**Background**
Hobby drivers aged 14 and up want a ready-built 1/10 scale, four-wheel-drive radio-controlled rock racer truck. It crawls over boulders, runs on dirt and rolls over often. It should look like the full-size racers: open tube frame, two crew, full-size spare wheel and working front lights. The maker is a plastics moulder with a small metal shop. It has no press for sintered metal, and assembly is by hand at benches.

**Goals**
- Make 20,000 a year at a factory cost below 150 euros.
- Climb a 40 degree rock slope.
- Turn within a 2 m circle.
- Give every wheel at least 20 mm of vertical travel.
- Keep 50 mm clear under everything between the axles, at rest.
- Let the owner change the battery without tools.
- Survive full throttle with a wheel wedged.

**Constraints**
- At most 650 mm long, 330 mm wide and 260 mm high.
- At most 3.6 kg with its battery.
- It must carry its whole weight on any one wheel, and twice its weight on any tube of the roof frame.
- It meets splashes, mud and grit, but isn't submerged.
- Owners fit common spares, so it must accept:
  - battery packs up to 139 x 47 x 25 mm, 7.4 to 11.1 V, held firmly;
  - 540 size motors: 36 mm can, 3.175 mm shaft, two M3 holes 25 mm apart;
  - standard servos, with mounting holes 48 x 10 mm apart;
  - wheels with a 12 mm hexagon drive and an M4 nut;
  - 2.2 inch tyres, with 56 mm bead seats, changed without glue.

## Design

**What the rock asks for**

I start with the slope. At the 3.6 kg limit, 40 degrees pulls back with 3.6 x 9.81 x sin 40 = 22.7 N. On a tyre of 69 mm radius that is 1.57 N m at the wheels. A 540 motor gives that steadily only through a deep reduction. The roof case is 2 x 3.6 x 9.81 = 71 N on one tube, and the wheel case is 35 N on one wheel.

The frame comes next. The truck must show a tube cage anyway, so I make the cage the chassis instead of hiding a second frame under a shell. Brazed 4 mm steel rod weighs 99 g/m, against 44 g/m for a solid 6.4 mm bar of glass-filled nylon. A cage side holds about 1.3 m of tube, with a dozen joints to braze by hand. The cost aim settles it: I mould two sides, two lower rails and the cross members in PA6-GF30, with the parting along the tubes. Bars of 5.4 to 6.4 mm limit sink marks. M3 screws run sideways through bosses, in the direction that the sides' moulds open.

For the wheels I weigh independent arms against solid axles. Independent arms need eight half-shaft joints besides the line to each end, and they hang the gear housings from the frame, where they sink towards the rock as the springs compress. Solid axles need four driveshaft joints and two at the steered wheels, and their housings stay at one height over the ground. I choose solid axles with both wheels locked together, so a lifted wheel doesn't take the drive away. They scrub in turns.

**Getting 30 to 1 past the driveshaft**

The train is 64/12 x 28/26 x 27/15 x 38/13 = 30.2 to 1, the same to both axles. The slope then asks the motor for 1.57 / 30.2 = 0.052 N m before losses. I keep the last 2.92 to 1 in the axles, so the driveshafts see about a third of the wheel torque.

A wedged wheel needs a fuse. Two steel discs press friction pads against the spur with 92 N. At a friction of 0.35 and a mean radius of 12.6 mm they slip at 2 x 0.35 x 92 x 12.6 = 810 N mm. That is 0.15 N m at the motor and 4.6 N m at the wheels. If one front shaft takes it all, a round bar of the 4.1 mm left between its flats sees 340 MPa, which hardened 42CrMo4 bears.

The motor lies lengthwise above the output shaft. Between the 15-tooth transfer gear and the 27-tooth output gear I add an idler. Without it the spur's shaft could stand at most 30.3 mm from the output shaft, and the 29.5 mm radius of the spur cover would run into the rear coupler, which has a 6 mm radius. With it the distance is 40.7 mm.

Each driveshaft is two nylon mouldings, a square bar in a square socket, overlapping by 24 mm at rest. One axle can draw 1.57 N m, which puts about 35 MPa into the bar where it enters the socket. Its slim half sits at the gearbox, beside the link brackets.

The five gears inside the gearbox are hobbed from case-hardening steel. With no sinter press, I have the bevel pinion and the ring gear investment cast. Ring and axle locker are one casting, which saves a joint and its screws.

**Legs and steering**

Two lower and two converging upper links locate each axle. Four parallel links would need another rod to hold it sideways. The front shocks stand on the axle and lean 10 degrees, so their 26 mm stroke gives about 26 mm at the wheel. The rear ones stand 56 mm along a trailing arm of 122 mm, which turns the same stroke into about 60 mm. All four shocks share their bodies and shafts; only the springs differ, at about 0.28 and 0.62 N/mm.

The rear lever has a price. The whole weight on one rear wheel, 62 mm outside its arm, puts about 125 N into that shock. One beam therefore carries both rear shock tops, and the rails' posts don't bend.

With 25 degrees of steering lock the truck would need a circle of about 2.05 m. I give it 38 degrees, which brings the geometry to about 1.5 m, and the wheel joints swing 42. The servo sits on the front axle, so suspension travel doesn't steer the wheels.

**Skin, water and owners' hands**

Hood, roof and interior are vacuum formed in polycarbonate. Their tools cost far less than injection moulds of that size. The crew's bodies are drawn in one with the interior sheet, and only the helmets and the steering wheel are separate. Side panels are die cut.

The hood hinges at the nose and closes on two posts with clips. Below it lies a tray with low walls, so a full-size pack tilts in under the windscreen frame. The supplied pack is smaller, 105 x 34 x 24 mm, and a foam pad stops it endwise. Parting its plug switches the truck off.

The receiver sits in a box whose 3 mm foam gasket is squeezed to 2 mm round the leads. The motor, servo, speed controller, receiver, sealed ball bearings, pins and screws are bought.

Each wheel is a barrel between two dished halves. Six M2.5 screws draw them together and pinch the tyre's beads, so no glue is needed. Foam carries the tyre. The spare is the same wheel, on a hexagon post behind the cage with a wing nut.

**Order of assembly**

The skid plate comes first, with the receiver box on it. The closed gearbox, with motor and slipper, is screwed on from below. The finished axles follow with their links, then the box's lid, the rails and the battery tray. Shock braces and filled shocks come next, then bumper, rear frame, spare carrier and cabin. The cage sides close over them. Roof, panels, hood and wheels finish the truck.

**What holds and what doesn't**

- Size: met, 580 x 294 x 234 mm of the 650 x 330 x 260 allowed.
- Mass: met, 3.24 kg with the supplied battery, under the 3.6 kg limit.
- Clearance: met. The trailing arms are lowest between the axles at 55 mm, where 50 is asked, and the skid plate is at 70 mm. The axle housings themselves clear 47 mm.
- Slope: the torque is there with nearly three times in hand before the slipper slips. Grip and motor heat are to be tested.
- Turning circle: 1.5 m by geometry, against 2 m. The locked axles will widen it, so it is to be tested.
- Wheel travel: met, about 26 mm in front and 60 mm behind, for a need of 20.
- Whole weight on one wheel: the rear shock beam sees about 35 MPa from the upright load, a third of what breaks the moist nylon. The rest of the load path is to be tested.
- Roof: the weakest tube is the 5.6 mm one along the middle, 113 mm between its cross tubes. Simply supported, it would see 71 x 113 / 4 / 17.2 = 117 MPa, where moist glass-filled nylon breaks at roughly 100. Its moulded-in ends relieve it, by half at best, so the frame is to be tested. Before that, this tube and the two 5.8 mm diagonals beside it, which come out just over 100 MPa the same way, must grow to 6.4 mm: the middle one then sees 71 x 113 / 4 / 25.7 = 78 MPa even simply supported, for about 3 g more in all.
- Wedged wheel: the slipper limits the torque. Its friction when wet or hot is to be tested. The cross-drilled ball of the wheel joint has to be worked out at 4.6 N m, and so has the heat that the slipping discs put into the acetal spur.
- Battery change without tools: met, with clips, strap and plug.
- Largest battery: it fits the tray, which is 141.3 x 48.3 mm at its floor. Holding it is missed for now: the strap's two 1 mm legs find only 1.3 mm beside the pack, so the tray and its rear strap slot must reach 2 mm further back before release, which leaves the legs 3.3 mm. The motor takes 7.4 to 11.1 V; the speed controller's input range isn't specified yet and must cover the same.
- Motor, servo, wheel and tyre fits: met, with motor slots 25 mm apart, a 3.2 mm pinion bore, servo holes 48 x 10 mm apart, 12 mm hexagons with M4 threads and 56 mm bead seats, but the steering horn has a 23-tooth spline, so a servo with another spline needs its own horn.
- Splashes and grit: gasket, covers and sealed bearings are there; to be tested.
- Looks: met, with cage, two crew, spare and a grille for five lamps. Working lights are missed for now: the lamp board is still bare and needs its five LEDs and their resistors.
- Cost: not costed; parts, tools and bench time must be priced against the 150 euros before release. The moulded cage, the formed crew, the shared shock parts and the one-piece ring and locker serve it.

Two other places are tight. I estimate that the driveshafts pass the link brackets and upper links by only about 1 mm when an axle rolls. The nylon drag link should buckle at about 140 N, against some 100 N from the servo at full lock. The shafts' gap has to be worked out over full roll and travel, and the brackets cut back if it closes; the link must grow thicker if it bows. Both go on the first test list.

The model still lacks four things named above: the three roof tubes aren't yet 6.4 mm, the tray and its rear strap slot don't yet reach the 2 mm further back, the lamp board has no LEDs or resistors, and the speed controller has no input range.

design.py (build123d, millimetres) builds the pieces and their assembly, and ends with product, the parts list, where each made piece names the folder of its shop programs. Its other words: bodies: what moves as one, the first standing still; joins: how the copies of a body hold; joints: a tree, each at 0 in the pose drawn; stops: copies that meet at the end of a range; loops: pins that close a linkage; couples: gears, screws, belts and cables; rolls: how it runs on the floor; springs: their two ends; cables: drawn only; order: each copy with the way it comes from, and how far; show: about six seconds of the product at work; along: threaded on before the wire is fixed; yearly: how many are made in a year; spec: the ratings, loads, sizes and flows of such a product. Part 1 of 3:

FILE: design.py
"""1/10 scale four-wheel-drive rock racer. X runs rearward from the front axle; the truck's left side is -Y."""
from collections import defaultdict, namedtuple
from contextlib import contextmanager
from math import acos, asin, atan2, cos, degrees, hypot, radians, sin, sqrt, tan

from build123d import *


X, Y, Z = Vector(1, 0, 0), Vector(0, 1, 0), Vector(0, 0, 1)
TOP, SIDE, END = Plane.XY, Plane.XZ, Plane.YZ
CUT, KEEP = Mode.SUBTRACT, Mode.INTERSECT
SIDES = {"left": -1, "right": 1}
DRAFT, PLAY, SHEET = 1, 0.2, 1
PILOT, CLEAR, SMALL_PILOT, SMALL_CLEAR = 2.4, 3.3, 2, 2.8  # for M3 and M2.5 screws in plastic

# Wheels: 2.2 inch bead seat, 12 mm hex and M4 nut
WHEELBASE, HALF_TRACK, TYRE_R, TYRE_HALF = 375, 122.5, 69, 24.5
BEAD_R, BEAD_Z, FLANGE_R, FLANGE_Z, BARREL_Z = 28, 21, 31.5, 23.5, 18.7
TREAD_PITCHES, SPOKES, RIM_BOLTS, HUB_SCREWS, HUB_SCREW_R = 27, 10, 32, 6, 9.8
TREAD_DEPTH, CARCASS, CENTRE_STEP = 2.7, 2, (-5.5, 3.5)
CENTRE_BLOCK = [(1.2, -5), (-2.5, -2), (-1.2, 5), (2.5, 2)]  # corners: along the tread, across it
SIDE_BLOCKS = [(-0.2, 7.6), (-4.4, 10), (-2.9, 15.6), (1.6, 13.6)], [(5.6, 3.8), (1.8, 6.6), (3.2, 12.2), (7.6, 10)]
HEX, HEX_START, HEX_BOSS, HEX_END, HEX_PIN, AXLE_END = 12, 113, 1.5, 124, 121, 135.5
HEX_FLOOR, WHEEL_SPLIT, NUT_SEAT, HUB_TOP = HEX_END - HALF_TRACK, 4, 6.5, 8

# Cage nodes on the left side; the cage pieces share the truck's origin
TUBE, BRACE, SEAT, HEAD_SEAT = 6.4, 6, 3.5, 2  # solid tubes of 7 would sink
NOSE, HOOD_BEND, COWL, DOOR, WAIST = Vector(-30, -28, 151), Vector(22, -74, 168), Vector(103, -87, 163), Vector(146, -87, 156), Vector(266, -87, 162)
BROW, CROWN, NAPE, APEX = Vector(170, -63, 220), Vector(212, -63, 226.5), Vector(269, -64, 227), Vector(156, 0, 209)
TAIL, HOOP, HEEL, STRUT = Vector(355, -55, 164), Vector(380, -46, 168), Vector(382, -46, 139), Vector(440, -19, 141)
SILL_FRONT, SILL_REAR, SCREEN_FOOT = Vector(95, -87, 95), Vector(222, -87, 93), Vector(92, -34, 165)
HINGE, TOWER, DECK = Vector(3, -56, 161), Vector(46, -78, 166.5), Vector(318, -68, 163)
BULKHEAD, TOWER_SCREW = Vector(282, -81, WAIST.Z), TOWER + Vector(0, 2 * SEAT, -13)
PANEL_Y, PANEL_SCREWS = -90.5, [(108, 155), (254, 155.5), (100, 107.5), (219, 105)]
RAIL_NOSE, RAIL_KNEE, RAIL_Y, RAIL_Z, RAIL_REAR_Y = Vector(-21, -37, 132), Vector(47, -48, 121), -52.5, 78, -39
SKID_SCREWS, TRAY_SCREWS = [Vector(x, RAIL_Y, RAIL_Z) for x in (152, 205)], [Vector(62, RAIL_Y, 114), Vector(88, RAIL_Y, 101)]
KICK = TRAY_SCREWS[0] - Y * 2 * SEAT  # where the sill runs forward onto the lower rail
SKID_Z, SKID_TOP, SKID_HALF = 70, 73, -RAIL_Y - SEAT
TRAY_X, TRAY_Z, TRAY_HALF, TRAY_LENGTH, TRAY_WIDTH, TRAY_WALL = 77, 130, 77, 141, 48, 8  # a pack of 139 x 47 x 25 tilts in over the low wall
BATTERY, BATTERY_X, BATTERY_PAD, PLUG, FUSE = (34, 105, 24), 73, (9, 10), (16, 21, 8), (15, 28, 10)
PLUG_AT, FUSE_AT = [Vector(x, y, TRAY_Z + BATTERY[2]) for x, y in ((BATTERY_X, 30), (BATTERY_X - 4, -28))]  # both lift out on their leads
STRAP_X = BATTERY_X - BATTERY[0] / 2 - 0.2, BATTERY_X + BATTERY[0] / 2 + BATTERY_PAD[0] + 0.2
TRAY_END_PEG, TRAY_END_SCREW = (72, 125), (94, 125)

# Body
HOOD_TIP, HOOD_RIDGE, HOOD_FALL, HOOD_SCREW_Y = (-12, 161.5), (21, 176), 0.075, 21
HOOD_SLOPE = degrees(atan2(HOOD_RIDGE[1] - HOOD_TIP[1], HOOD_RIDGE[0] - HOOD_TIP[0]))
HOOD_MOUNT = Pos(HINGE.X, 0, HINGE.Z) * Rot(0, -HOOD_SLOPE, 0)
HOOD_SCREW_X, HOOD_SEAT = 7, 5.5
POST, POST_D, CLIP_Z = Vector(91, -69, 169), 5, 171.5
ROOF_Z, ROOF_SCREW, ROOF_PEG = 231.4, (263, -42), (177, -57)
DASH_SCREW, SHELF_SCREW, FLOOR_Z = Vector(102, -57, 168.5), Vector(272, -70, 168), 147
DRIVER, NECK_Z, HELMET_R, HELMET_Z, FORM_DRAFT, DRAWN = Vector(236, -35, 0), 182, 14, 11.5, 6, 0.6  # the sheet thins to this share at the necks
TORSO = [(20, FLOOR_Z - 2), (16.5, 173), (9, NECK_Z + 3)]  # radius and height
ARM = [(0, 17.5, 171.5, 6.8), (-11, 19.5, 154, 6.2), (-50.5, 15.5, 158.5, 5.6)]  # shoulder, elbow and glove: place and radius
SEAT_BACK = [(11, 19.5, 174, 7), (20.5, 10, 195, 4.5)]  # wings and headrest
STEERING_WHEEL, STEERING_R, STEERING_Z = Vector(175, DRIVER.Y, FLOOR_Z), 14, 17
RADIATOR_Y, RADIATOR_Z, CELL_X, CELL_Z, CELL_SCREW_X = 35, 168, 351, 167, 33
LAMP, LAMP_SCREW_Y, LAMP_PITCH = Vector(-17.5, 0, 144), 22, 7
LAMP_BOARD, LAMP_EAR, LAMP_DEPTH = 1.6, 2, 8
SPARE = Pos(443, 0, 175) * Rot(0, 28, 0)

# Suspension: 6.8 mm pivot balls
BALL, BALL_LENGTH, EYE, EYE_WIDTH, WASHER, LINK_WIDTH, LINK_FLANGE = 6.8, 7, 10.4, 3.2, 0.5, 8.4, 2.2
LOWER_AT, UPPER_AT, LOWER_Y, UPPER_Y = (17, -5), (12, 19), {"front": 50, "rear": 60}, 5.5  # on the axle: toward the skid plate, up
LOWER_PIVOT = {"front": Vector(122, -42.5, 76), "rear": Vector(238, -42.5, 76)}
UPPER_PIVOT = {"front": Vector(138, -41.3, 97), "rear": Vector(226, -41.3, 100)}
SHOCK, DROOP, BUMP, FRONT_SHOCK_Y, ARM_SHOCK = 100, 12, 14, 60, (56, -5.5)
SHOCK_LEAN = {"front": 10, "rear": -15}  # a driver reaches the rear top screws through the holes at WAIST
BODY_TOP, BORE_END, BODY_END, COLLAR_SEAT, PERCH_SEAT = 10, 50, 56, 24, 79  # down from the top eye
SHOCK_D, SHOCK_BORE, SHOCK_GUIDE, GLAND, GLAND_DEPTH, GLAND_THREAD, FINE_PITCH = 12, 10, 3.1, 6.5, 4.4, 10, 0.75
GLAND_MOUTH, GLAND_LEAD = 7.1, 0.9  # leads the O-rings in
SPRING_D, SPRING_WIRE, SPRING_COILS, SPRING_FREE = 15.4, {"front": 1, "rear": 1.1}, {"front": 12, "rear": 8}, {"front": 70, "rear": 73}

# Axles and steering
AXLE = {"front": Pos(0, 0, TYRE_R), "rear": Pos(WHEELBASE, 0, TYRE_R)}
INWARD = {"front": 1, "rear": -1}
DIFF_Y, DIFF_HALF, DIFF_SEAT, TUBE_END, SPIGOT_END, SPIGOT, SLEEVE_SCREW = -27, 17.5, 11, 74, 86, 14, (80, 11)
COVER_SCREWS = [(DIFF_Y + a * 13.5, b * 16.5) for a in (-1, 1) for b in (-1, 1)]
PINION_BACK, SNOUT = 18.4, 33
KING_Y, KING_EAR, KING_ARM, KING_WEB, BUSH_LENGTH, STEER_ARM, LOCK = 97, (7.6, 13.6), (13.8, 18.8), (85.5, 91.5), 6, 19.5, 38
KNUCKLE_FACE, KNUCKLE_WAIST, END_FLOAT = 3, 6, 0.2
SERVO_Z, SERVO_TAB, SERVO_HOLES = 37, -7.5, [(a * 24, b * 5) for a in (-1, 1) for b in (-1, 1)]  # standard servo: holes 48 x 10
HORN_AT, HORN_ARM, HORN_THICK, DRAG_AT = Vector(-20, -10, SERVO_Z), 20, 5, Vector(-24.5, 84, 13)

# Drive: 64/12 x 28/26 x 27/15 x 38/13 = 30.2 to 1
MODULE, FINE_MODULE, BEVEL_MODULE, BACKLASH, BEVEL_BACKLASH = 0.8, 0.5, 0.9, 0.12, 0.2
PINION_T, SPUR_T, TOP_T, LAY_T, TRANSFER_T, OUTPUT_T, BEVEL_T, RING_T = 12, 64, 26, 28, 15, 27, 13, 38
BORE, SHAFT, COLLAR, FLAT, AXLE_SHAFT, AXLE_KEY, PIN, PIN_HOLE = 5, 4.99, 6.8, 2.05, 6, 16, 2, 2.1
GEAR_BORE, GEAR_FLAT, SCREW_PIN, SCREW_PIN_HOLE = 5.1, FLAT + 0.07, 2.5, 2.6
SMALL_BEARING, LARGE_BEARING, BEARING_WIDTH, SMALL_SEAT, LARGE_SEAT = (5, 11), (10, 15), 4, 10.94, 14.94
Universal = namedtuple("Universal", "ball neck barrel barrel_length pin slot cup lip swing")
SHAFT_JOINT, WHEEL_JOINT = Universal(7, 3.6, 3.5, 5.8, PIN, 2.5, 7.4, 2.2, 30), Universal(9, SHAFT, 4.2, 7.8, 2.5, 3, 9.4, 2.5, LOCK + 4)
RETAINER, RETAINER_BORE, COUPLER, COUPLER_SCREW = 3, 12.3, 15, 4
GEARBOX = Plane((WHEELBASE / 2, DIFF_Y, 88), x_dir=Y, z_dir=X).location
OUTPUT = Vector()
IDLER = OUTPUT + X.rotate(Axis.Z, 16) * MODULE * (OUTPUT_T + TRANSFER_T) / 2
LAY = IDLER + X.rotate(Axis.Z, 15) * MODULE * TRANSFER_T
MAIN = LAY + X.rotate(Axis.Z, 50) * FINE_MODULE * (LAY_T + TOP_T) / 2
MOTOR_WAY = 148
MOTOR = MAIN + X.rotate(Axis.Z, MOTOR_WAY) * MODULE * (SPUR_T + PINION_T) / 2
MOTOR_SCREWS = [MOTOR + Y.rotate(Axis.Z, MOTOR_WAY) * s * 12.5 for s in (-1, 1)]  # 540 motor: two M3, 25 apart
CASE_SCREWS, CASE_FEET, FOOT_Z = [(-10, 14), (28, -4.5), (46, 26)], (19, 39), 5.5
SPUR_COVER_SCREWS = [(-11.5, 33), (50, 48)]
GEAR_ROOM, CASE_END, PLATE_Z, PLATE, SLIPPER_Z, SPUR_WEB, SLIPPER_PAD, SLIPPER_SPRING = 7.5, 13.5, 15, 3, 20.5, 2.5, 1.3, 9.4
BOX_AT, BOX, BOX_SCREWS = Vector(129, 5, SKID_TOP), (40, 32, 24), [(a * 23.5, a * 8) for a in (-1, 1)]
LID, LID_GAP, BOX_GASKET = 3, 2, 3
RECEIVER, SERVO_PLUGS, SERVO_PLUG = (30, 22, 12), [(-10, -1), (-10, 7)], (2.6, 7.8, 8)  # the plugs stand 8 out of their sockets


def at(origin, z=Z, x=None):
    return Plane(origin, x_dir=x, z_dir=z).location


def on(side, point):
    """A point of the left side, on either side."""
    return Vector(point.X, -side * point.Y, point.Z)


def both_sides(*points):
    return [*points, *(on(1, p) for p in reversed(points) if p.Y)]


def mirrored(*points):
    return [*points, *((x, -y) for x, y in reversed(points) if y)]


def ball_on_axle(end, spot, y):
    return AXLE[end].position + Vector(INWARD[end] * spot[0], y, spot[1])


def link_ends(end, upper, side=-1):
    if upper:
        return on(side, UPPER_PIVOT[end]), ball_on_axle(end, UPPER_AT, side * UPPER_Y)
    return on(side, LOWER_PIVOT[end]), ball_on_axle(end, LOWER_AT, side * LOWER_Y[end])


def link_place(a, b):
    return at(a, (b - a).cross(Z), b - a)


def shock_ends(end, side=-1):
    foot = ball_on_axle(end, LOWER_AT, side * FRONT_SHOCK_Y) if end == "front" else (link_place(*link_ends(end, False, side)) * Pos(*ARM_SHOCK)).position
    return foot + Z.rotate(Axis.Y, SHOCK_LEAN[end]) * SHOCK, foot


DRAG_ENDS = HORN_AT - X * (HORN_THICK + BALL_LENGTH / 2) - Z * HORN_ARM, DRAG_AT
REAR_SHOCK_TOP = shock_ends("rear")[0]
POST_SCREWS = [Vector(REAR_SHOCK_TOP.X, -36, z) for z in (151, 134)]


def servo_angle(lock):
    """Where the horn stands with the wheels turned to the right by lock."""
    a, b = DRAG_ENDS
    reach = b + Vector(1 - cos(radians(lock)), sin(radians(lock))) * STEER_ARM - a - Z * HORN_ARM
    along = (reach.length ** 2 + HORN_ARM ** 2 - (b - a).length ** 2) / (2 * HORN_ARM)
    return round(degrees(atan2(reach.Z, reach.Y) + asin(along / hypot(reach.Y, reach.Z))), 1)


SERVO_RANGE = [servo_angle(-LOCK), servo_angle(LOCK)]  # the transmitter's end points are set to these


# Features

@contextmanager
def pad(start, end, plane=TOP, draft=DRAFT, both=False, mode=Mode.ADD):
    """Extrudes the sketch from start to end, narrowing by the draft; both: to either side of start."""
    with BuildSketch() as sketch:
        yield
    way = Z * abs(end - start)
    up = [Solid.extrude_taper(face, way, draft) if draft else Solid.extrude(face, way) for face in sketch.faces()]
    up = [solid if solid.center().Z > 0 else solid.mirror(TOP) for solid in up]
    down = [solid.mirror(TOP) for solid in up]
    solids = [a.fuse(b) for a, b in zip(up, down)] if both else up if end > start else down
    add([plane.offset(start) * solid for solid in solids], mode=mode)


def outline(*points, r=0, mode=Mode.ADD):
    """A polygon in the sketch, its corners rounded by r."""
    face = Face(Wire.make_polygon(points))
    add(face.fillet_2d(r, face.vertices()) if r else face, mode=mode)


def box(x0, x1, y0, y1, r=0, mode=Mode.ADD):
    outline((x0, y0), (x1, y0), (x1, y1), (x0, y1), r=r, mode=mode)


def discs(d, *spots, mode=Mode.ADD):
    with Locations(*spots):
        Circle(d / 2, mode=mode)


def two_flats(d, flat):
    Circle(d / 2)
    Rectangle(2 * flat, d + 1, mode=KEEP)


def turned(*profile, plane=SIDE, mode=Mode.ADD):
    """Revolves (radius, height) points about the plane's upright axis."""
    with BuildSketch(plane) as sketch:
        outline(*profile)
    revolve(sketch.sketch, Axis(plane.origin, plane.y_dir), mode=mode)


def revolved(*profile):
    """A solid of revolution about Z, from its outline."""
    turned((0, profile[0][1]), *profile, (0, profile[-1][1]))


def rod(d, start, way, end_d=None, mode=Mode.ADD):
    plane, length = Plane(start, z_dir=way), way.length
    add(Solid.make_cone(d / 2, end_d / 2, length, plane) if end_d else Solid.make_cylinder(d / 2, length, plane), mode=mode)


def hole(d, start, way, end_d=None):
    rod(d, start, way, end_d, CUT)


def tube(d, *points, bend=8, wide=None):
    """wide: the level axis of an oval section."""
    path = Wire.make_polygon(points, close=False)
    if len(points) > 2:
        with BuildLine() as line:
            FilletPolyline(*points, radius=bend)
        path = line.wire()
    way = points[1] - points[0]
    if wide:
        with BuildSketch(Plane(points[0], x_dir=way.cross(Z), z_dir=way), mode=Mode.PRIVATE) as oval:
            Ellipse(wide / 2, d / 2)
    add(Solid.sweep(oval.sketch.face() if wide else Face(Wire.make_circle(d / 2, Plane(points[0], z_dir=way))), path))


def lug(centre, across, root, thick, d=9):
    """A round-ended cheek that stands on the parting line, root away from its hole, drafted all round."""
    reach, lean = root.length, tan(radians(0.6))
    with BuildPart(mode=Mode.PRIVATE) as cheek:
        with pad(0, thick, draft=0, both=True):
            Circle(d / 2)
            outline(*mirrored((0, d / 2), (reach, d / 2 + reach * lean)))
        with pad(0, d, SIDE, 0, True, KEEP):
            outline(*mirrored((-d, thick / 2 - (d + 2) * lean), (reach, thick / 2 + (reach - 2) * lean)))
    add(at(centre, across, root) * cheek.part)


def nodes(*spots, sunk=True):
    """Screw bosses across a tube frame, spot-faced on both sides."""
    with Locations(*spots):
        rod(8.4, -Y * SEAT, Y * 2 * SEAT)
        hole(6.2 if sunk else 8.8, -Y * (HEAD_SEAT if sunk else SEAT), -Y * 8)
        hole(8.8, Y * SEAT, Y * 8)
        hole(CLEAR, -Y * SEAT, Y * 2 * SEAT)


def cross_tube(end, *middle, straight=8):
    """A tube from side to side; it meets the seat at each end squarely."""
    tube(TUBE, *(both_sides(end, end + Y * straight, *middle) if middle else both_sides(end)), bend=6)


def pilots(*ends, depth=8):
    for end in ends:
        for side in SIDES.values():
            hole(PILOT, on(side, end), -Y * side * depth)


def sockets(*spots):
    """Seats into which pivot balls snap."""
    with Locations(*spots):
        Sphere((BALL + PLAY) / 2, mode=CUT)
        Cylinder(BALL / 2 - 0.15, EYE, mode=CUT)


def flank(module, teeth, backlash=BACKLASH):
    """Radius and half angle of an involute tooth at its root, base, pitch circle and tip."""
    pitch = module * teeth / 2
    base, involute = pitch * cos(radians(20)), lambda a: degrees(tan(a) - a)
    half = 90 / teeth - degrees(backlash / 4 / pitch) + involute(radians(20))
    root = pitch - 1.25 * module
    return [(r, half - involute(acos(min(base / r, 1)))) for r in (root, max(base, root + 0.2 * module), pitch, pitch + module)]


def gear_outline(module, teeth):
    rise, step = flank(module, teeth), 360 / teeth
    a, b, c, d, e, f, g, h = [X.rotate(Axis.Z, s * half) * r for s, rows in ((-1, rise), (1, rise[::-1])) for r, half in rows]
    tooth = [Edge.make_line(a, b), Edge.make_three_point_arc(b, c, d), Edge.make_line(d, e), Edge.make_three_point_arc(e, f, g),
             Edge.make_line(g, h), Edge.make_line(h, a.rotate(Axis.Z, step))]
    add(Face(Wire([edge.rotate(Axis.Z, k * step) for k in range(teeth) for edge in tooth])))


def bevel_teeth(teeth, mate, toe=0.75):
    """Straight bevel teeth about Z that run toward the origin; gives the root cone's slope, and its radius and height at the toe."""
    cone = atan2(teeth, mate)
    virtual = teeth / cos(cone)
    back = BEVEL_MODULE * virtual / 2

    def spot(r, half):
        rise = r * cos(radians(half)) - back
        return Vector(BEVEL_MODULE * teeth / 2 + rise * cos(cone), r * sin(radians(half)), BEVEL_MODULE * mate / 2 - rise * sin(cone))

    rise = flank(BEVEL_MODULE, virtual, BEVEL_BACKLASH)
    rise = [(rise[0][0] - 0.3, rise[0][1] + 0.6), *rise[1:]]
    heel = [spot(r, s * half) for s, rows in ((-1, rise), (1, rise[::-1])) for r, half in rows]
    with PolarLocations(0, teeth):
        add(Solid.make_loft([Wire.make_polygon([p * k for p in heel]) for k in (1.06, toe)], ruled=True))
    root = spot(back - 1.25 * BEVEL_MODULE, 0)
    return root.Z / root.X, (root.X * (toe - 0.01), root.Z * (toe - 0.01))


def slot_floor(size, y):
    """How far the slot's roof-shaped floor lies under the ball's centre."""
    return (size.pin / 2 + 0.1) / cos(radians(size.swing)) + y * tan(radians(size.swing))


def ball_end(z, size):
    """The forked ball of a universal joint: a barrel turns in it and carries the torque, and the barrel's pin swings free in the slot."""
    with Locations((0, 0, z)):
        Sphere(size.ball / 2, rotation=(0, 0, 90))
        rod(size.neck, Z * (size.neck / 2 - size.ball / sqrt(2)), Z, size.neck + 1.8)
        hole(size.barrel, -X * 5, X * 10)
        with pad(0, size.slot / 2, END, 0, True, CUT):
            outline(*[(y, -slot_floor(size, abs(y))) for y in (-5, 0, 5)], (5, 5), (-5, 5))


def retainer_seat(lip):
    """The outside of a joint's cup: the ring that keeps the pin in snaps into this groove."""
    rim, seat, half = RETAINER_BORE / 2 + 0.3, RETAINER_BORE / 2 - 0.05, RETAINER / 2 + 0.1
    return [(rim - 0.05, -lip), (rim - 0.05, -half), (seat, -half), (seat, half), (rim, half)]


# Cage and chassis

def make_cage_side(side=-1):
    with BuildPart() as p:
        tube(TUBE, NOSE, HOOD_BEND, COWL, DOOR, WAIST, TAIL, HOOP, bend=20)
        tube(BRACE, COWL, BROW)
        tube(TUBE - PLAY, BROW, CROWN, NAPE, bend=150)
        tube(BRACE, COWL, SILL_FRONT, SILL_REAR, WAIST, bend=10)
        tube(BRACE - 0.6, KICK, SILL_FRONT + Vector(1, 0, 0.1), SILL_FRONT + X * 14, bend=14)
        for a, b in ((DOOR, BROW), (WAIST, NAPE), (NAPE, TAIL), (TAIL, HEEL), (DOOR, Vector(187, -87, 93.5))):
            tube(BRACE - PLAY, a, b)
        with pad(-PANEL_Y - 2, -PANEL_Y - 5, SIDE, 0):  # gussets under the side panel
            for corner in ([(103, 163), (119, 160), (101, 145)], [(266, 162), (243, 161), (255, 146)], [(96, 97), (112, 95), (97, 118)], [(220, 94), (205, 94), (216, 107), (233, 112)]):
                outline(*corner)
        with Locations(*[(x, PANEL_Y, z) for x, z in PANEL_SCREWS]):
            rod(5.6, Vector(), Y * 6)
            hole(SMALL_PILOT, Vector(), Y * 7)
        nodes(NOSE, HINGE, TOWER, COWL, WAIST, BULKHEAD, BROW, NAPE, DECK, HOOP, HEEL, KICK)
    return p.part if side < 0 else p.part.mirror(SIDE)


def make_lower_rail(side=-1):
    post, step = POST_SCREWS[0], Y * 2 * SEAT
    rise, rear = Vector(267, post.Y, 121), Vector(312, RAIL_REAR_Y, HEEL.Z)
    with BuildPart() as p:
        tube(TUBE, RAIL_NOSE, RAIL_KNEE, TRAY_SCREWS[0], Vector(134, RAIL_Y, RAIL_Z), Vector(222, RAIL_Y, RAIL_Z), Vector(248, RAIL_Y, 104), rise, rear, HEEL + step, bend=12)
        tube(BRACE, RAIL_KNEE - X, RAIL_KNEE + Vector(-1, -1, 6), Vector(TOWER.X, -71, 143), TOWER + step, bend=6)
        for a, b in ((rise + Vector(1, 0, 0.3), post), (post + X, rear - Vector(10, 0, 4.2))):
            tube(BRACE - PLAY, a, b)
        tube(BRACE - PLAY, rear + X * 10, rear + Vector(9, -1, 6), DECK + step - Z * 5, DECK + step, bend=5)
        with pad(-RAIL_REAR_Y, -RAIL_REAR_Y + 2, SIDE, 0, True):  # eye for an anti-roll bar, which isn't fitted
            outline((366, 139), (368, 129), (376, 129), (378, 139), r=1)
            discs(CLEAR, (372, 132.5), mode=CUT)
        nodes(RAIL_NOSE, TOWER_SCREW, *SKID_SCREWS, TRAY_SCREWS[1], *POST_SCREWS)
        nodes(TRAY_SCREWS[0], TOWER + step, DECK + step, HEEL + step, sunk=False)
    return p.part if side < 0 else p.part.mirror(SIDE)

def make_windscreen_frame():
    cowl, brow, nape = (n + Y * SEAT for n in (COWL, BROW, NAPE))
    with BuildPart() as p:
        cross_tube(cowl, SCREEN_FOOT)
        cross_tube(brow, APEX)
        cross_tube(nape)
        tube(BRACE - 0.4, APEX, Vector(173, 0, 220), Vector(NAPE.X, 0, NAPE.Z))
        for side in SIDES.values():
            tube(BRACE, on(side, SCREEN_FOOT), on(side, APEX + Vector(0.5, -2.5, 0.5)))
            tube(BRACE - PLAY, on(side, brow + Y * 5), on(side, Vector(NAPE.X, -8, NAPE.Z)))
            with Locations(on(side, POST)):
                with pad(-5.5, -3, draft=0, both=True):
                    box(0, 10, -3, 3)
                rod(8, -Z * 8, Z * 8, 7.6)
                rod(POST_D, Vector(), Z * 5.5, POST_D - 0.3)
                hole(4, -Z * 8, Z * 5, 3.8)
                hole(1.3, Vector(0, -5, CLIP_Z - POST.Z), Y * 10)
            with Locations(on(side, DASH_SCREW)):
                rod(7, -Z * 7, Z * 7, 6.6)
                hole(SMALL_PILOT, Vector(), -Z * 8)
            with Locations(on(side, Vector(*ROOF_SCREW, ROOF_Z))):
                rod(7.4, -Z * 6.5, Z * 6.5, 7)
                hole(SMALL_PILOT, Vector(), -Z * 8)
            with Locations(on(side, Vector(*ROOF_PEG, BROW.Z))):
                rod(6, -Z * 2, Z * 6.5, 5.7)
                rod(2.7, Vector(), Z * 7, 2.5)
        pilots(cowl, brow, nape)
    return p.part


def make_shock_brace():
    end, leg, shock = TOWER + Y * 3 * SEAT, TOWER_SCREW + Y * SEAT, shock_ends("front")[0] + Y * BALL_LENGTH / 2
    with BuildPart() as p:
        for side in SIDES.values():  # a second screw in each leg keeps the brace from turning
            lug(on(side, leg + Y * 3.2), Y, end - leg, 7.4, 5.8)
        with pad(0, end.Y, SIDE, 0, True, KEEP):
            box(0, 2 * end.X, 0, 2 * end.Z)
        cross_tube(end, Vector(end.X, -45, 163))
        for side in SIDES.values():
            rod(6.6, on(side, shock), -Y * side * 10)
            tube(BRACE - 0.4, on(side, shock + Y * 6), on(side, Vector(end.X, shock.Y + 8, 163.8)))
        pilots(end, leg, shock, depth=9)
    return p.part


def make_rear_shock_brace():  # one beam carries both shocks, so the rails' posts aren't bent
    shock, ends = REAR_SHOCK_TOP + Y * BALL_LENGTH / 2, [spot + Y * SEAT for spot in POST_SCREWS]
    top, edge, foot = shock.Z, ends[0].Y + 1.5, ends[1].Z
    with BuildPart() as p:
        with pad(shock.X, shock.X + 2, END, both=True):
            half = [(top + 5, -37), (top + 2, shock.Y + 1), (top - 2, shock.Y + 1), (top - 5, -37), (top - 5, edge), (foot - 4.5, edge)]
            outline(*[(y, z) for z, y in mirrored(*half)])
        with pad(shock.X, shock.X + 2, END, 0, True, CUT):
            box(-19, 19, foot + 3, top - 6, 5)
        cross_tube(shock)
        for end in ends:
            for side in SIDES.values():
                rod(TUBE, on(side, end), -Y * side * 10)
        pilots(shock, *ends, depth=9)
    return p.part


def make_bumper():
    upper, lower = NOSE + Y * SEAT, RAIL_NOSE + Y * SEAT
    with BuildPart() as p:
        cross_tube(upper, Vector(-35, -8, 155))
        cross_tube(lower, Vector(-29, -16, 134.5), straight=7)
        for side in SIDES.values():
            tube(BRACE - 0.4, on(side, upper + Y * 5.5), on(side, lower + Y * 4))
            with Locations(on(side, LAMP - Y * LAMP_SCREW_Y - X * (LAMP_BOARD + LAMP_EAR))):
                rod(6, Vector(), -X * 7, 6.2)
                hole(SMALL_PILOT, Vector(), -X * 12)
        pilots(upper, lower)
    return p.part


def make_rear_frame():
    bulkhead, deck, hoop, back = BULKHEAD + Y * SEAT, DECK + Y * 3 * SEAT, HOOP + Y * SEAT, Vector(391.5, -24, HOOP.Z)
    with BuildPart() as p:
        cross_tube(bulkhead)
        cross_tube(deck)
        cross_tube(hoop, back - Y * 3, straight=6)
        for side in SIDES.values():
            tube(BRACE - 0.4, on(side, Vector(BULKHEAD.X, -28, WAIST.Z)), on(side, Vector(DECK.X, -31, DECK.Z)), on(side, Vector(362, -31, DECK.Z)), on(side, Vector(386, -31.5, HOOP.Z)))
            tube(BRACE, on(side, back + Y * 2), on(side, STRUT))
            with pad(DECK.Z, DECK.Z + 1.2, draft=0, both=True):
                outline(*[(x, side * y) for x, y in ((DECK.X, 31), (DECK.X, 52), (356, 43), (356, 31))])
                for x, y, d in ((327, 41, 8), (338, 40, 7.5), (348, 39, 6.5)):
                    discs(d, (x, side * y), mode=CUT)
            rod(8, on(side, STRUT - Y * SEAT), -Y * side * 2 * SEAT)
            hole(CLEAR, on(side, STRUT - Y * 5), -Y * side * 10)
            with Locations(on(side, SHELF_SCREW)):
                with pad(-5.8, -3.8, draft=0, both=True):
                    box(0, BULKHEAD.X - SHELF_SCREW.X, -2.8, 2.8)
                rod(7, -Z * 8, Z * 8, 6.7)
                hole(SMALL_PILOT, Vector(), -Z * 10)
            with Locations((BULKHEAD.X, side * RADIATOR_Y, RADIATOR_Z)):
                rod(8, -Z * 9.5, Z * 9.5, 7.6)
                hole(CLEAR, Vector(), -Z * 10)
        with pad(CELL_Z - 0.2, CELL_Z - 2, draft=0):
            box(CELL_X + CELL_SCREW_X, back.X, -2.8, 2.8)
        with Locations(*[(CELL_X + s * CELL_SCREW_X, 0, CELL_Z) for s in (-1, 1)]):
            rod(7, -Z * 7, Z * 7, 6.8)
            hole(SMALL_PILOT, Vector(), -Z * 14)
        pilots(bulkhead, deck, hoop)
    return p.part


def make_spare_carrier():
    heel, knee, head = ((SPARE.inverse() * Pos(v)).position for v in (HEEL + Y * 3 * SEAT, Vector(398, -26, 132), STRUT + Y * SEAT))
    with BuildPart() as p:
        cross_tube(heel)
        cross_tube(head)
        for side in SIDES.values():
            tube(BRACE, on(side, heel + Y * 9.5), on(side, knee), on(side, head + Y * 5))
            tube(BRACE - 0.4, on(side, heel + Y * 18), on(side, heel + Vector(7, 20, 1)), on(side, Vector(-4.5, -2.5, head.Z + 1)), bend=6)  # stays of the post
        with pad(head.Z, head.Z + 2.5, both=True):
            box(0, head.X, -7, 7)
        turned((0, head.Z - 1.5), (8, head.Z - 1.5), (7.2, HEX_FLOOR - 6), (0, HEX_FLOOR - 6))
        with pad(HEX_FLOOR - 6, HEX_FLOOR, draft=0.6):
            RegularPolygon(HEX / 2, 6, major_radius=False)
        hole(10, Z * (head.Z - 5), Z * (HEX_FLOOR - 2 - head.Z), 8.6)
        with pad(HEX_FLOOR - 7, HEX_FLOOR - 4, draft=0, mode=CUT):  # holds the head of an M4 hexagon bolt
            RegularPolygon(3.55, 6, major_radius=False)
        hole(4.4, Z * HEX_FLOOR, -Z * 4)
        pilots(heel, head)
    return p.part


def case_feet():
    return [(GEARBOX * Pos(x, SKID_Z - GEARBOX.position.Z, s * FOOT_Z)).position for s in (-1, 1) for x in CASE_FEET]


def make_skid_plate():
    front, rear = LOWER_PIVOT["front"].X, LOWER_PIVOT["rear"].X
    with BuildPart() as p:
        with pad(SKID_Z, SKID_TOP, draft=0):
            outline(*mirrored((99, 15), (front + 8, 20), (front + 8, SKID_HALF), (rear - 8, SKID_HALF), (rear - 8, 18), (rear - 4, 14)))
        with pad(SKID_TOP, SKID_TOP + 2.5, draft=0):
            with Locations((217, 0)):
                for angle in (-70, 70):
                    Rectangle(60, 2, rotation=angle)
        for side in SIDES.values():
            with pad(SKID_Z, RAIL_Z + 3):
                box(front + 2, rear - 2, side * (SKID_HALF - 3), side * (SKID_HALF - 0.1))
            for end, pivot in LOWER_PIVOT.items():
                for y, thick in ((-5, 3), (6.5, 6)):
                    lug(on(side, pivot + Y * y), Y, Z * (SKID_Z - pivot.Z), thick)
                with pad(SKID_Z, pivot.Z + 2):
                    box(pivot.X + INWARD[end] * 2, pivot.X + INWARD[end] * 12, side * (-pivot.Y - 6.4), side * (-pivot.Y - 3.7))
            for pivot in UPPER_PIVOT.values():
                lug(on(side, pivot - Y * (BALL_LENGTH / 2 + 2)), Y, Z * (SKID_Z - pivot.Z), 4)
            for spot in SKID_SCREWS:
                lug(on(side, spot + Y * (SEAT + 4.5)), Y, Z * (SKID_Z - RAIL_Z), 9, 6)
            for pivot in LOWER_PIVOT.values():
                hole(CLEAR, on(side, pivot), Y * side * 10)
                hole(PILOT, on(side, pivot), -Y * side * 10)
            for pivot in UPPER_PIVOT.values():
                hole(CLEAR, on(side, pivot), Y * side * 15)
        pilots(*[spot + Y * 3 for spot in SKID_SCREWS], depth=8.5)
        with Locations(*case_feet(), *[BOX_AT + Vector(x, y, SKID_Z - SKID_TOP) for x, y in BOX_SCREWS]):
            turned((0, 0), (3.45, 0), (CLEAR / 2, 1.8), (CLEAR / 2, 3), (0, 3), mode=CUT)
    return p.part


def make_battery_tray():
    with BuildPart() as p:
        with pad(TRAY_Z - 2, TRAY_Z + TRAY_WALL):
            box(TRAY_X - TRAY_WIDTH / 2 - 2.3, TRAY_X + TRAY_WIDTH / 2 + 2.3, -TRAY_LENGTH / 2 - 2.3, TRAY_LENGTH / 2 + 2.3, 3)
        with pad(TRAY_Z + TRAY_WALL, TRAY_Z, mode=CUT):
            box(TRAY_X - TRAY_WIDTH / 2 - 0.3, TRAY_X + TRAY_WIDTH / 2 + 0.3, -TRAY_LENGTH / 2 - 0.3, TRAY_LENGTH / 2 + 0.3, 1)
        for side in SIDES.values():
            for spot in TRAY_SCREWS:
                lug(on(side, spot + Y * (SEAT + 4.5)), Y, Z * (TRAY_Z - 2 - spot.Z), 9, 5.6)
            for x, z in (TRAY_END_PEG, TRAY_END_SCREW):
                lug(Vector(x, side * (TRAY_HALF - 5), z), Y, Z * (TRAY_Z - 2 - z), 10, 5.6)
                hole(PILOT, Vector(x, side * (TRAY_HALF + 1), z), -Y * side * 9.6)
        with pad(TRAY_Z, TRAY_Z - 2, draft=0, mode=CUT):  # strap slots
            for side in SIDES.values():
                box(TRAY_X + side * (TRAY_WIDTH / 2 - 3), TRAY_X + side * TRAY_WIDTH / 2, -9, 9, 1)
        pilots(*[spot + Y * 3 for spot in TRAY_SCREWS], depth=8.5)
    return p.part


def make_battery_pad():  # stops the short pack endwise, and is left out for a full-size one
    half = BATTERY[0] / 2
    with BuildPart() as p:
        with pad(0, BATTERY_PAD[1], draft=0):
            outline(*mirrored((half, BATTERY[1] / 2), (-half, BATTERY[1] / 2), (-half, TRAY_LENGTH / 2), (half + BATTERY_PAD[0], TRAY_LENGTH / 2)), r=1)
    return p.part


def make_tray_end(side=-1):
    face, grille = TRAY_HALF + 2, [(60, 148), (84, 140), (84, 127), (68, 121)]
    with BuildPart() as p:
        with pad(TRAY_HALF, face, SIDE, 0):
            outline((52, 161), (97, 158), (97, 128), (95, 102), (84, 113), (68, 118), (52, 152), r=1)
        with pad(face, face + 2.5, SIDE, 20):
            outline((56, 152), (87.5, 142.5), (87.5, 124.5), (67.8, 119.5))
        with pad(face + 2.5, face + 1.2, SIDE, 0, mode=CUT):
            outline(*grille, r=1.5)
        mesh = Face(Wire.make_polygon(grille).offset_2d(-1.4))
        with pad(face + 2, TRAY_HALF, SIDE, 0, mode=CUT):
            with Locations(*[spot for i in range(9) for k in range(17) if mesh.is_inside(spot := (60 + 3.4 * i + 1.7 * (k % 2), 121 + 1.7 * k))]):
                Rectangle(1.5, 1.5, rotation=45)
        with BuildPart():  # dummy shock reservoir
            ribs = [(3.8 - 0.5 * (k % 2), 2 + 0.75 * k) for k in range(41)]
            turned((0, 0), (2, 0), (2, 2), *ribs, (0, 32), plane=Plane((62, -face, 155.5), x_dir=Z, z_dir=Y).rotated((0, 6, 0)))
            split(bisect_by=SIDE.offset(face - 0.5))
        rod(PILOT - PLAY, Vector(TRAY_END_PEG[0], -TRAY_HALF, TRAY_END_PEG[1]), Y * 3)
        hole(CLEAR, Vector(TRAY_END_SCREW[0], -TRAY_HALF, TRAY_END_SCREW[1]), -Y * 3)
    return p.part if side < 0 else p.part.mirror(SIDE)


# Body

def make_side_panel():
    with BuildPart() as p:
        with pad(0, SHEET, draft=0):
            outline((103, 159.5), (145, 154.5), (263, 160), (222.5, 99.5), (94.5, 102), r=2)
            discs(3, *PANEL_SCREWS, mode=CUT)
    return p.part


def hood_form(skin=0):
    """The forming tool's shape, or the sheet's outside a skin above it."""
    (x0, z0), (x1, z1) = HOOD_TIP, HOOD_RIDGE
    with BuildPart() as p:
        with pad(0, 90, SIDE, 0, True):
            outline((x0 - 3, 150), (x0 - 2.5, z0 - 3.5), HOOD_TIP, HOOD_RIDGE, (110, z1 - HOOD_FALL * (110 - x1)), (110, 150))
            fillet(vertices().sort_by(Axis.Y)[-1], 25)
        for side in SIDES.values():
            split(bisect_by=Plane((x1, side * 20, z1), z_dir=(0.038, side * 0.06, 1)), keep=Keep.BOTTOM)
            split(bisect_by=Plane((x0, side * 12, z0), z_dir=(-0.8, side * 0.25, 0.55)), keep=Keep.BOTTOM)  # the lip
        with BuildPart(mode=CUT):  # the scoop
            with pad(z1 + 1, z0 - 3, draft=15):
                outline(*mirrored((x0 - 8, 14.5 - 0.7 * skin), (x1, 21.5 - 0.7 * skin), (57 - 0.7 * skin, 23 - 0.7 * skin)), r=4)
            with pad(0, 30, SIDE, 0, True, KEEP):
                outline((x0, z0), (x1 + 1, z1 - 3.5), (60, z1 - 6), (60, z1 + 2), (x0, z1 + 2))
    return p.part.translate(Z * (skin - SHEET))


HOOD_EDGE = mirrored((-14, 12.5), (-4.5, 36), (2, 47), (8, 50), (14, 64), (22, 73), (98, 84), (96, 62), (89, 40), (86.5, 38), (86.5, 30), (91, 24))


def make_hood():
    with BuildPart() as p:
        add(hood_form(SHEET))
        add(hood_form(), mode=CUT)
        with pad(140, 190, draft=0, mode=KEEP):
            outline(*HOOD_EDGE)
        for side in SIDES.values():
            hole(POST_D + 1, on(side, POST - Z * 5), Z * 10)
            with Locations(HOOD_MOUNT):
                hole(CLEAR, Vector(HOOD_SCREW_X, side * HOOD_SCREW_Y), Z * 10)
    return p.part


def make_hood_mount():
    end = Vector(0, HINGE.Y + SEAT + PLAY)
    with BuildPart() as p:
        cross_tube(end)
        with Locations(*[(HOOD_SCREW_X, side * HOOD_SCREW_Y) for side in SIDES.values()]):
            with pad(0, 1.5, draft=0, both=True):
                box(-HOOD_SCREW_X, 0, -2.5, 2.5)
            rod(6.4, -Z * 2, Z * (HOOD_SEAT + 2), 6.1)
            hole(SMALL_PILOT, -Z * 2, Z * 10)
        pilots(end)
    return p.part


def roof_form(skin=0):
    with BuildPart() as p:
        with pad(0, 70, SIDE, 0, True):
            outline((148, 200), (148, 209), (BROW.X - 2, 224.6), (CROWN.X, ROOF_Z), (270, ROOF_Z), (272, ROOF_Z + 0.8), (296, ROOF_Z + 2), (296, 200))
            fillet(vertices().sort_by_distance((CROWN.X, ROOF_Z))[0], 200)
        for side in SIDES.values():
            split(bisect_by=Plane((273, side * 63, ROOF_Z), z_dir=(0.62, side * 0.8, 0.85)).offset(skin * 0.35), keep=Keep.BOTTOM)
    return p.part.translate(Z * skin)


ROOF_EDGE = mirrored((153.5, 3), (168, 60), (171, 62), (273, 63), (293, 61))


def make_roof():
    with BuildPart() as p:
        add(roof_form(SHEET))
        add(roof_form(), mode=CUT)
        with pad(205, 240, draft=0, mode=KEEP):
            outline(*ROOF_EDGE)
        with pad(205, 240, draft=0, mode=CUT):
            discs(3, *mirrored(ROOF_SCREW, ROOF_PEG))
    return p.part


def arch(r, deep):
    """Half of a round-topped section whose drafted side runs down by deep."""
    side, top = X.rotate(Axis.Z, FORM_DRAFT) * r, Y * r
    foot = Vector(side.X + (deep + side.Y) * tan(radians(FORM_DRAFT)), -deep)
    return Face(Wire([Edge.make_three_point_arc(top, X.rotate(Axis.Z, 45) * r, side), *Wire.make_polygon([side, foot, -Y * deep, top], close=False).edges()]))


def limb(rows, skin):
    """Round joints (x, y, z, radius) and the ridges between them, drafted down to the floor."""
    knots = [(Vector(x, y, z), r + skin) for x, y, z, r in rows]
    with BuildPart() as p:
        for spot, r in knots:
            add(Pos(spot) * Solid.revolve(SIDE * arch(r, spot.Z - FLOOR_Z + 3), 360, Axis.Z))
        for (a, r), (b, s) in zip(knots, knots[1:]):
            half = arch(min(r, s) - 0.6, 2 * (a.Z - FLOOR_Z))
            extrude(Plane(a, x_dir=Z.cross(b - a), z_dir=b - a) * (half + half.mirror(END)), (b - a).length, dir=b - a)
        split(bisect_by=TOP.offset(FLOOR_Z - 2))
    add(p.part)


def torso(proud, skin):
    with BuildSketch(SIDE) as side:
        outline((0, FLOOR_Z - 2), *[(r + proud + 0.95 * skin, z) for r, z in TORSO], (0, TORSO[-1][1]))
        fillet(vertices().sort_by_distance(TORSO[1])[0], 12)
    revolve(side.sketch, Axis.Z)


def driver_form(skin):
    with BuildPart() as p:
        torso(0, skin)
        with BuildPart():  # harness
            torso(1.3, 0.8 * skin)
            with pad(FLOOR_Z - 2, NECK_Z + 2, draft=2.5, mode=KEEP):
                for s in (-1, 1):
                    outline(*[(x, s * y) for x, y in ((-30, 2.5 - skin / 2), (2, 4 - skin / 2), (2, 10 + skin / 2), (-30, 8.5 + skin / 2))])
        split(bisect_by=TOP.offset(NECK_Z + DRAWN * skin), keep=Keep.BOTTOM)
        for x, y, z, r in SEAT_BACK:
            limb([(x, s * y, z, r) for s in (-1, 1)], skin)
        for s in (-1, 1):
            limb([(x, s * y, z, r) for x, y, z, r in ARM], skin)
    return p.part


def interior_form(skin=0):
    with BuildPart() as p:
        with pad(0, 88, SIDE, 0, True):
            z, shelf = DASH_SCREW.Z, SHELF_SCREW.Z
            outline(*[(x, h + skin) for x, h in ((88, 140), (88, z), (112, z), (146 + skin / 3, 166), (154 + skin / 3, FLOOR_Z), (251 - 0.8 * skin, FLOOR_Z), (255 - 0.7 * skin, shelf), (282, shelf), (282, 140))])
        for side in SIDES.values():
            with pad(150, 258, END, 0):
                outline(*[(side * y, h + skin) for y, h in ((72 - skin / 2, 145), (76 - skin / 2, 157), (88, 157), (88, 145))])
            with BuildPart(mode=CUT):
                with pad(80, 160, END, 0):
                    box(-90, 90, 140, 180)
                split(bisect_by=Plane((104, side * 63, z + skin), z_dir=(0.15, side * 0.16, 1)))
        with pad(170, 164.5 + skin, draft=30, mode=CUT):  # hatch in the dash
            outline(*mirrored((116 + skin, 15 - skin), (140 - skin, 23 - skin)), r=5 - skin)
        driver = Pos(DRIVER) * driver_form(skin)
        add([driver, driver.mirror(SIDE)])
        limb([(166, 0, 155, 4.5), (200, 0, 152, 4.5)], skin)  # console
        limb([(178.5, y - DRIVER.Y, 160.5, 4) for y in (-19, 19)], skin)  # grab bar
    return p.part


INTERIOR_EDGE = mirrored((92.5, 23), (104.5, 22), (104.5, 35), (93, 41), (97.5, 62), (99, 73), (110, 82), (258, 82), (262, 79), (277, 76))


def make_interior():
    with BuildPart() as p:
        add(interior_form(SHEET))
        add(interior_form(), mode=CUT)
        with pad(FLOOR_Z - 1, 210, draft=0, mode=KEEP):
            outline(*INTERIOR_EDGE)
        with pad(FLOOR_Z, 200, draft=0, mode=CUT):
            discs(3, *[(v.X, v.Y) for v in (*both_sides(DASH_SCREW, SHELF_SCREW, DRIVER), STEERING_WHEEL)])
    return p.part


def make_steering_wheel():  # a moulding of its own, as a formed sheet can't have an open rim
    with BuildPart() as p:
        with Locations(Pos(0, 0, STEERING_Z) * Rot(0, 90, 0)):
            Torus(STEERING_R, 1.6)
            with pad(0, 1.1, draft=0, both=True):
                Circle(4.2)
                Rectangle(3.2, 2 * STEERING_R)
                box(0, STEERING_R - 4, -1.6, 1.6)
        rod(5, Vector(), Z * 8)
        hole(SMALL_PILOT, Vector(), Z * 6.5)
    return p.part


def make_helmet():
    with BuildPart() as p:
        with Locations((0, 0, HELMET_Z)):
            Sphere(HELMET_R + 1.1)
        with pad(0, 16, SIDE, 0, True, KEEP):  # visor
            outline(*[(x, HELMET_Z + z) for x, z in ((-17, -4), (-8, -3.8), (2.5, -0.8), (2.5, 3.5), (-17, 5))], r=1.5)
        with Locations((0, 0, HELMET_Z)):
            Sphere(HELMET_R)
        rod(21, -Z, Z * (HELMET_Z - 4), 25.2)  # chin bar
        split(bisect_by=TOP)
        turned((2.4, 0), (9, 0), (8.6, 18.5), (5, 22), (2.9, 22.8), mode=CUT)
        hole(SMALL_PILOT, Vector(), Z * 8)
    return p.part


def make_radiator():
    with BuildPart() as p:
        with pad(0, 1.2, END, 0, True):
            box(-RADIATOR_Y, RADIATOR_Y, 4, 44)
        with pad(0, 2.6, END, 0, True):
            with Locations((0, 24)), GridLocations(2.6, 0, 23, 1):
                Rectangle(1.2, 38)
        with pad(0, 3, END, 0, True):
            box(-RADIATOR_Y - 3.5, RADIATOR_Y + 3.5, 0, 46, 1)
            box(-RADIATOR_Y + 3.5, RADIATOR_Y - 3.5, 6, 42, mode=CUT)
            box(-RADIATOR_Y + 3.5, RADIATOR_Y - 3.5, 0, 2, mode=CUT)
        for side in SIDES.values():
            hole(PILOT, Y * side * RADIATOR_Y, Z * 8)
    return p.part


def make_fuel_cell():
    with BuildPart() as p:
        with pad(0, 2, draft=0):
            RectangleRounded(62, 55, 3)
            SlotCenterToCenter(2 * CELL_SCREW_X, 7)
        with pad(0, -22):
            RectangleRounded(57, 52, 4)
        with pad(-22, 0, mode=CUT):
            RectangleRounded(53, 48, 2)
        with pad(2, 3, draft=0):  # straps, flange bolts and filler plate
            with GridLocations(0, 40, 1, 2):
                Rectangle(61, 4)
            with GridLocations(18, 50, 4, 2):
                RegularPolygon(1.4, 6)
            with Locations((-13, 0)):
                SlotOverall(28, 16, rotation=90)
        with pad(3, 4.5, draft=0):
            discs(10, (-13, -6))
            discs(8, (-13, 7))
        with pad(0, 2, draft=0, mode=CUT):
            discs(SMALL_CLEAR, (-CELL_SCREW_X, 0), (CELL_SCREW_X, 0))
    return p.part

def make_lamp_board():
    with BuildPart() as p:
        with pad(0, LAMP_BOARD, draft=0):
            Rectangle(2 * LAMP_SCREW_Y + 6, 9)
            discs(SMALL_CLEAR, (-LAMP_SCREW_Y, 0), (LAMP_SCREW_Y, 0), mode=CUT)
    return p.part


def make_lamp_housing():
    with BuildPart() as p:
        with pad(0, LAMP_EAR, draft=0):
            RectangleRounded(2 * LAMP_SCREW_Y + 6, 12, 2)
        with pad(LAMP_EAR, LAMP_DEPTH, draft=2):
            RectangleRounded(36, 12, 1.5)
        with pad(0, LAMP_DEPTH - 1.4, draft=2, mode=CUT):
            RectangleRounded(33.4, 9.4, 0.5)
        with pad(LAMP_DEPTH - 1.4, LAMP_DEPTH, draft=0, mode=CUT):  # the grille; every second cell of its middle row lies over an LED
            with Locations(*[(LAMP_PITCH / 4 * k, 3 * row) for row in (-1, 0, 1) for k in range(abs(row) - 8, 9, 2)]):
                RegularPolygon(1.35, 6, rotation=30)
        with pad(0, LAMP_EAR, draft=0, mode=CUT):
            discs(SMALL_CLEAR, (-LAMP_SCREW_Y, 0), (LAMP_SCREW_Y, 0))
    return p.part


def make_receiver_box():
    with BuildPart() as p:
        with pad(BOX[2], 0):
            RectangleRounded(*BOX[:2], 4)
        with pad(BOX[2], 0, draft=0.6), Locations(*[(0.93 * x, y) for x, y in BOX_SCREWS]):
            SlotOverall(9.6, 6.4)
        with pad(BOX[2], 2, mode=CUT):
            RectangleRounded(BOX[0] - 4, BOX[1] - 4, 2)
        for x, y in BOX_SCREWS:
            for z, way in ((0, Z), (BOX[2], -Z)):
                hole(PILOT + 0.1, Vector(x, y, z), way * 8, PILOT - 0.1)
    return p.part


def make_receiver_lid():
    with BuildPart() as p:
        with pad(0, LID, draft=0):
            RectangleRounded(*BOX[:2], 4)
            for x, y in BOX_SCREWS:
                outline(*[(x * u, y + v) for u, v in ((0.8, -4), (1.16, -3.4), (1.16, 3.4), (0.8, 4))], r=1.5)
        with Locations(*BOX_SCREWS):  # the posts set the gasket's squeeze
            rod(6, Vector(), -Z * LID_GAP, 5.8)
            hole(CLEAR, Z * LID, -Z * (LID + LID_GAP))
    return p.part


def make_box_gasket():  # closed-cell foam, which closes round the leads on the rim and grips them
    with BuildPart() as p:
        with pad(0, BOX_GASKET, draft=0):
            RectangleRounded(*BOX[:2], 4)
            RectangleRounded(BOX[0] - 7, BOX[1] - 7, 2, mode=CUT)
    return p.part


# Wheels

def crowned(radius, *wall, mode=Mode.ADD):
    """A tyre's section in the sketch: two side walls under a round crown."""
    with BuildSketch() as section:
        outline(*mirrored(*wall))
        Circle(radius, mode=KEEP)
    add(section.sketch, mode=mode)


def make_tyre():
    base, lip = TYRE_R - TREAD_DEPTH, BARREL_Z - 0.5  # the beads are squeezed by a sixth
    shoulder = [(48.3, 21.3), (57.7, 19.9), (61.2, 17.6), (TYRE_R, 5)]
    with BuildPart() as pitch:
        with Locations(Rot(0, 0, 0), Rot(180, 0, 0)):
            with pad(16.6, 26, draft=0):  # shoulder lugs, plain and hooked in turn
                outline((54.5, -2), (54.5, 2.4), (70, 3.2), (70, -2.8))
            with pad(13.5, 26, TOP.rotated((0, 0, 180 / TREAD_PITCHES)), 0):
                outline((49.5, -7), (49.5, 1), (52, 2.5), (70, 3.4), (70, -2.6), (54, -1.8), (52.4, -3), (52.4, -7))
            with pad(60, 70, END, 0):
                for block in SIDE_BLOCKS:
                    outline(*block)
        with pad(60, 70, END, 0), Locations(*[Vector(CENTRE_STEP) * k for k in (-1, 0, 1)]):
            outline(*CENTRE_BLOCK)
        with BuildSketch(SIDE):
            crowned(TYRE_R, (49, TYRE_HALF), (58, TYRE_HALF), (63.5, 22.4), (TYRE_R + 1, 15))
            crowned(base - CARCASS + 0.9, (48, 22.2), *[(r + 0.7, z + 0.7) for r, z in shoulder[1:]], mode=CUT)
        revolve(axis=Axis.Z, mode=KEEP)
    with BuildPart() as p:
        with BuildSketch(SIDE):
            crowned(base, (BEAD_R, BEAD_Z), (FLANGE_R + 0.5, BEAD_Z), (FLANGE_R + 0.7, FLANGE_Z), (34.8, FLANGE_Z), (35.2, 23), (41.5, TYRE_HALF + 0.2), (47.6, 23.6), (48.2, 23),
                    (58.5, 21.8), (62.6, 19), (TYRE_R, 11))
            fillet(vertices().filter_by(lambda v: abs(v.Y) > TYRE_HALF), 25)
            crowned(base - CARCASS, (BEAD_R - 1, lip), (FLANGE_R, lip), (FLANGE_R + 0.5, 20.5), (41.5, 22.4), *shoulder, mode=CUT)
        revolve(axis=Axis.Z)
        with PolarLocations(0, TREAD_PITCHES, 0.6):
            add(pitch.part)
    return p.part


def make_foam():
    with BuildPart() as p:
        turned((31.5, 0), *mirrored((32, 18), (46, 21), (57, 19.6), (63.3, 13), (64.4, 0)))
    return p.part


def wheel_dish(way):
    """Flange, bead seat and spoked disc, which both halves of the wheel have."""
    turned(*[(r, WHEEL_SPLIT + way * (z - way * WHEEL_SPLIT)) for r, z in (
        (2.1, way * WHEEL_SPLIT), (BEAD_R - 2, way * WHEEL_SPLIT), (BEAD_R - 1.6, 12), (BEAD_R - 0.2, 13.5), (BEAD_R, BEAD_Z), (FLANGE_R, BEAD_Z), (FLANGE_R - 0.2, FLANGE_Z),
        (25.8, FLANGE_Z), (25.5, 14.5), (24.2, 13), (23.8, way * WHEEL_SPLIT + 2.5), (2.1, way * WHEEL_SPLIT + 2.5))])
    with pad(WHEEL_SPLIT, WHEEL_SPLIT + way * 2.5, draft=0, mode=CUT):
        with PolarLocations(0, SPOKES):
            outline(*mirrored((15.2, 2.3), (22, 4.2)), r=1.2)


def make_wheel_face():
    with BuildPart() as p:
        wheel_dish(1)
        with pad(NUT_SEAT, HUB_TOP, draft=0):
            Circle(13.5)
            with PolarLocations(18.5, SPOKES, 180 / SPOKES):
                Rectangle(11.6, 2.4)
            Circle(6.4, mode=CUT)
        with pad(FLANGE_Z, FLANGE_Z + 1, draft=0):
            with PolarLocations(28.6, RIM_BOLTS):
                RegularPolygon(1.3, 6)
        with PolarLocations(HUB_SCREW_R, HUB_SCREWS, 30):
            hole(SMALL_CLEAR, Vector(), Z * HUB_TOP)
    return p.part


def make_wheel_back():  # inner ring and hub adapter in one
    with BuildPart() as p:
        wheel_dish(-1)
        with pad(HEX_FLOOR, HEX_FLOOR - 5.5):
            Circle(12.6)
        with pad(HEX_FLOOR - 5.5, HEX_FLOOR, draft=0.6, mode=CUT):
            RegularPolygon((HEX + 0.25) / 2, 6, major_radius=False)
        with PolarLocations(HUB_SCREW_R, HUB_SCREWS, 30):
            hole(SMALL_PILOT, Z * WHEEL_SPLIT, -Z * 10)
    return p.part


def make_wheel_barrel():
    with BuildPart() as p:
        turned((BEAD_R + 0.15, 0), *mirrored((BEAD_R + 0.4, BARREL_Z), (FLANGE_R - 0.8, BARREL_Z), (FLANGE_R - 0.5, 0)))
    return p.part


def make_hex_hub():
    with BuildPart() as p:
        with pad(HEX_BOSS, HEX_END - HEX_START, draft=0):
            RegularPolygon(HEX / 2, 6, major_radius=False)
        rod(COLLAR, Vector(), Z * HEX_BOSS)
        hole(BORE, Vector(), Z * (HEX_END - HEX_START))
        hole(PIN_HOLE, Vector(0, -7, HEX_PIN - HEX_START), Y * 14)
    return p.part


# Suspension

def make_pivot_ball():
    with BuildPart() as p:
        Sphere(BALL / 2)
        Cylinder(2.35, BALL_LENGTH)
        Cylinder(1.55, BALL_LENGTH, mode=CUT)
    return p.part


def make_link(end, upper):
    a, b = link_ends(end, upper)
    length = (b - a).length
    knee, arch = 0.62 * length, 8 if upper else 0

    def band(start, narrow, wide):
        rows = [(start, arch * start / knee, narrow), (knee, arch, wide), (length - start, arch * start / (length - knee), narrow)]
        outline(*[(x, y + s * half) for s in (-1, 1) for x, y, half in rows[::-s]])

    with BuildPart() as p:
        with pad(0, EYE_WIDTH / 2, draft=0, both=True):
            discs(EYE, (0, 0), (length, 0))
            band(0, 3.2, 5)
        with pad(0, LINK_WIDTH / 2, both=True):  # an H section, against buckling
            band(11, 4.2, 6.2)
        for s in (-1, 1):
            with pad(s * LINK_WIDTH / 2, s * 1.2, mode=CUT):
                band(11 + LINK_FLANGE, 4.2 - LINK_FLANGE, 6.2 - LINK_FLANGE)
        with pad(0, 3, draft=0, both=True, mode=CUT):
            for x in range(28, int(length) - 18, 12 if end == "front" else 36):
                rise = min(x / knee, (length - x) / (length - knee))
                discs(round(2.5 + 4 * rise, 1) if end == "front" else PILOT, (x, arch * rise))
        sockets((0, 0), (length, 0))
    return p.part


ARM_LENGTH = (link_ends("rear", False)[1] - link_ends("rear", False)[0]).length
ARM_HALF, ARM_SEAT, ARM_BOLT = 6.4, 5.8, (81, -4.5)
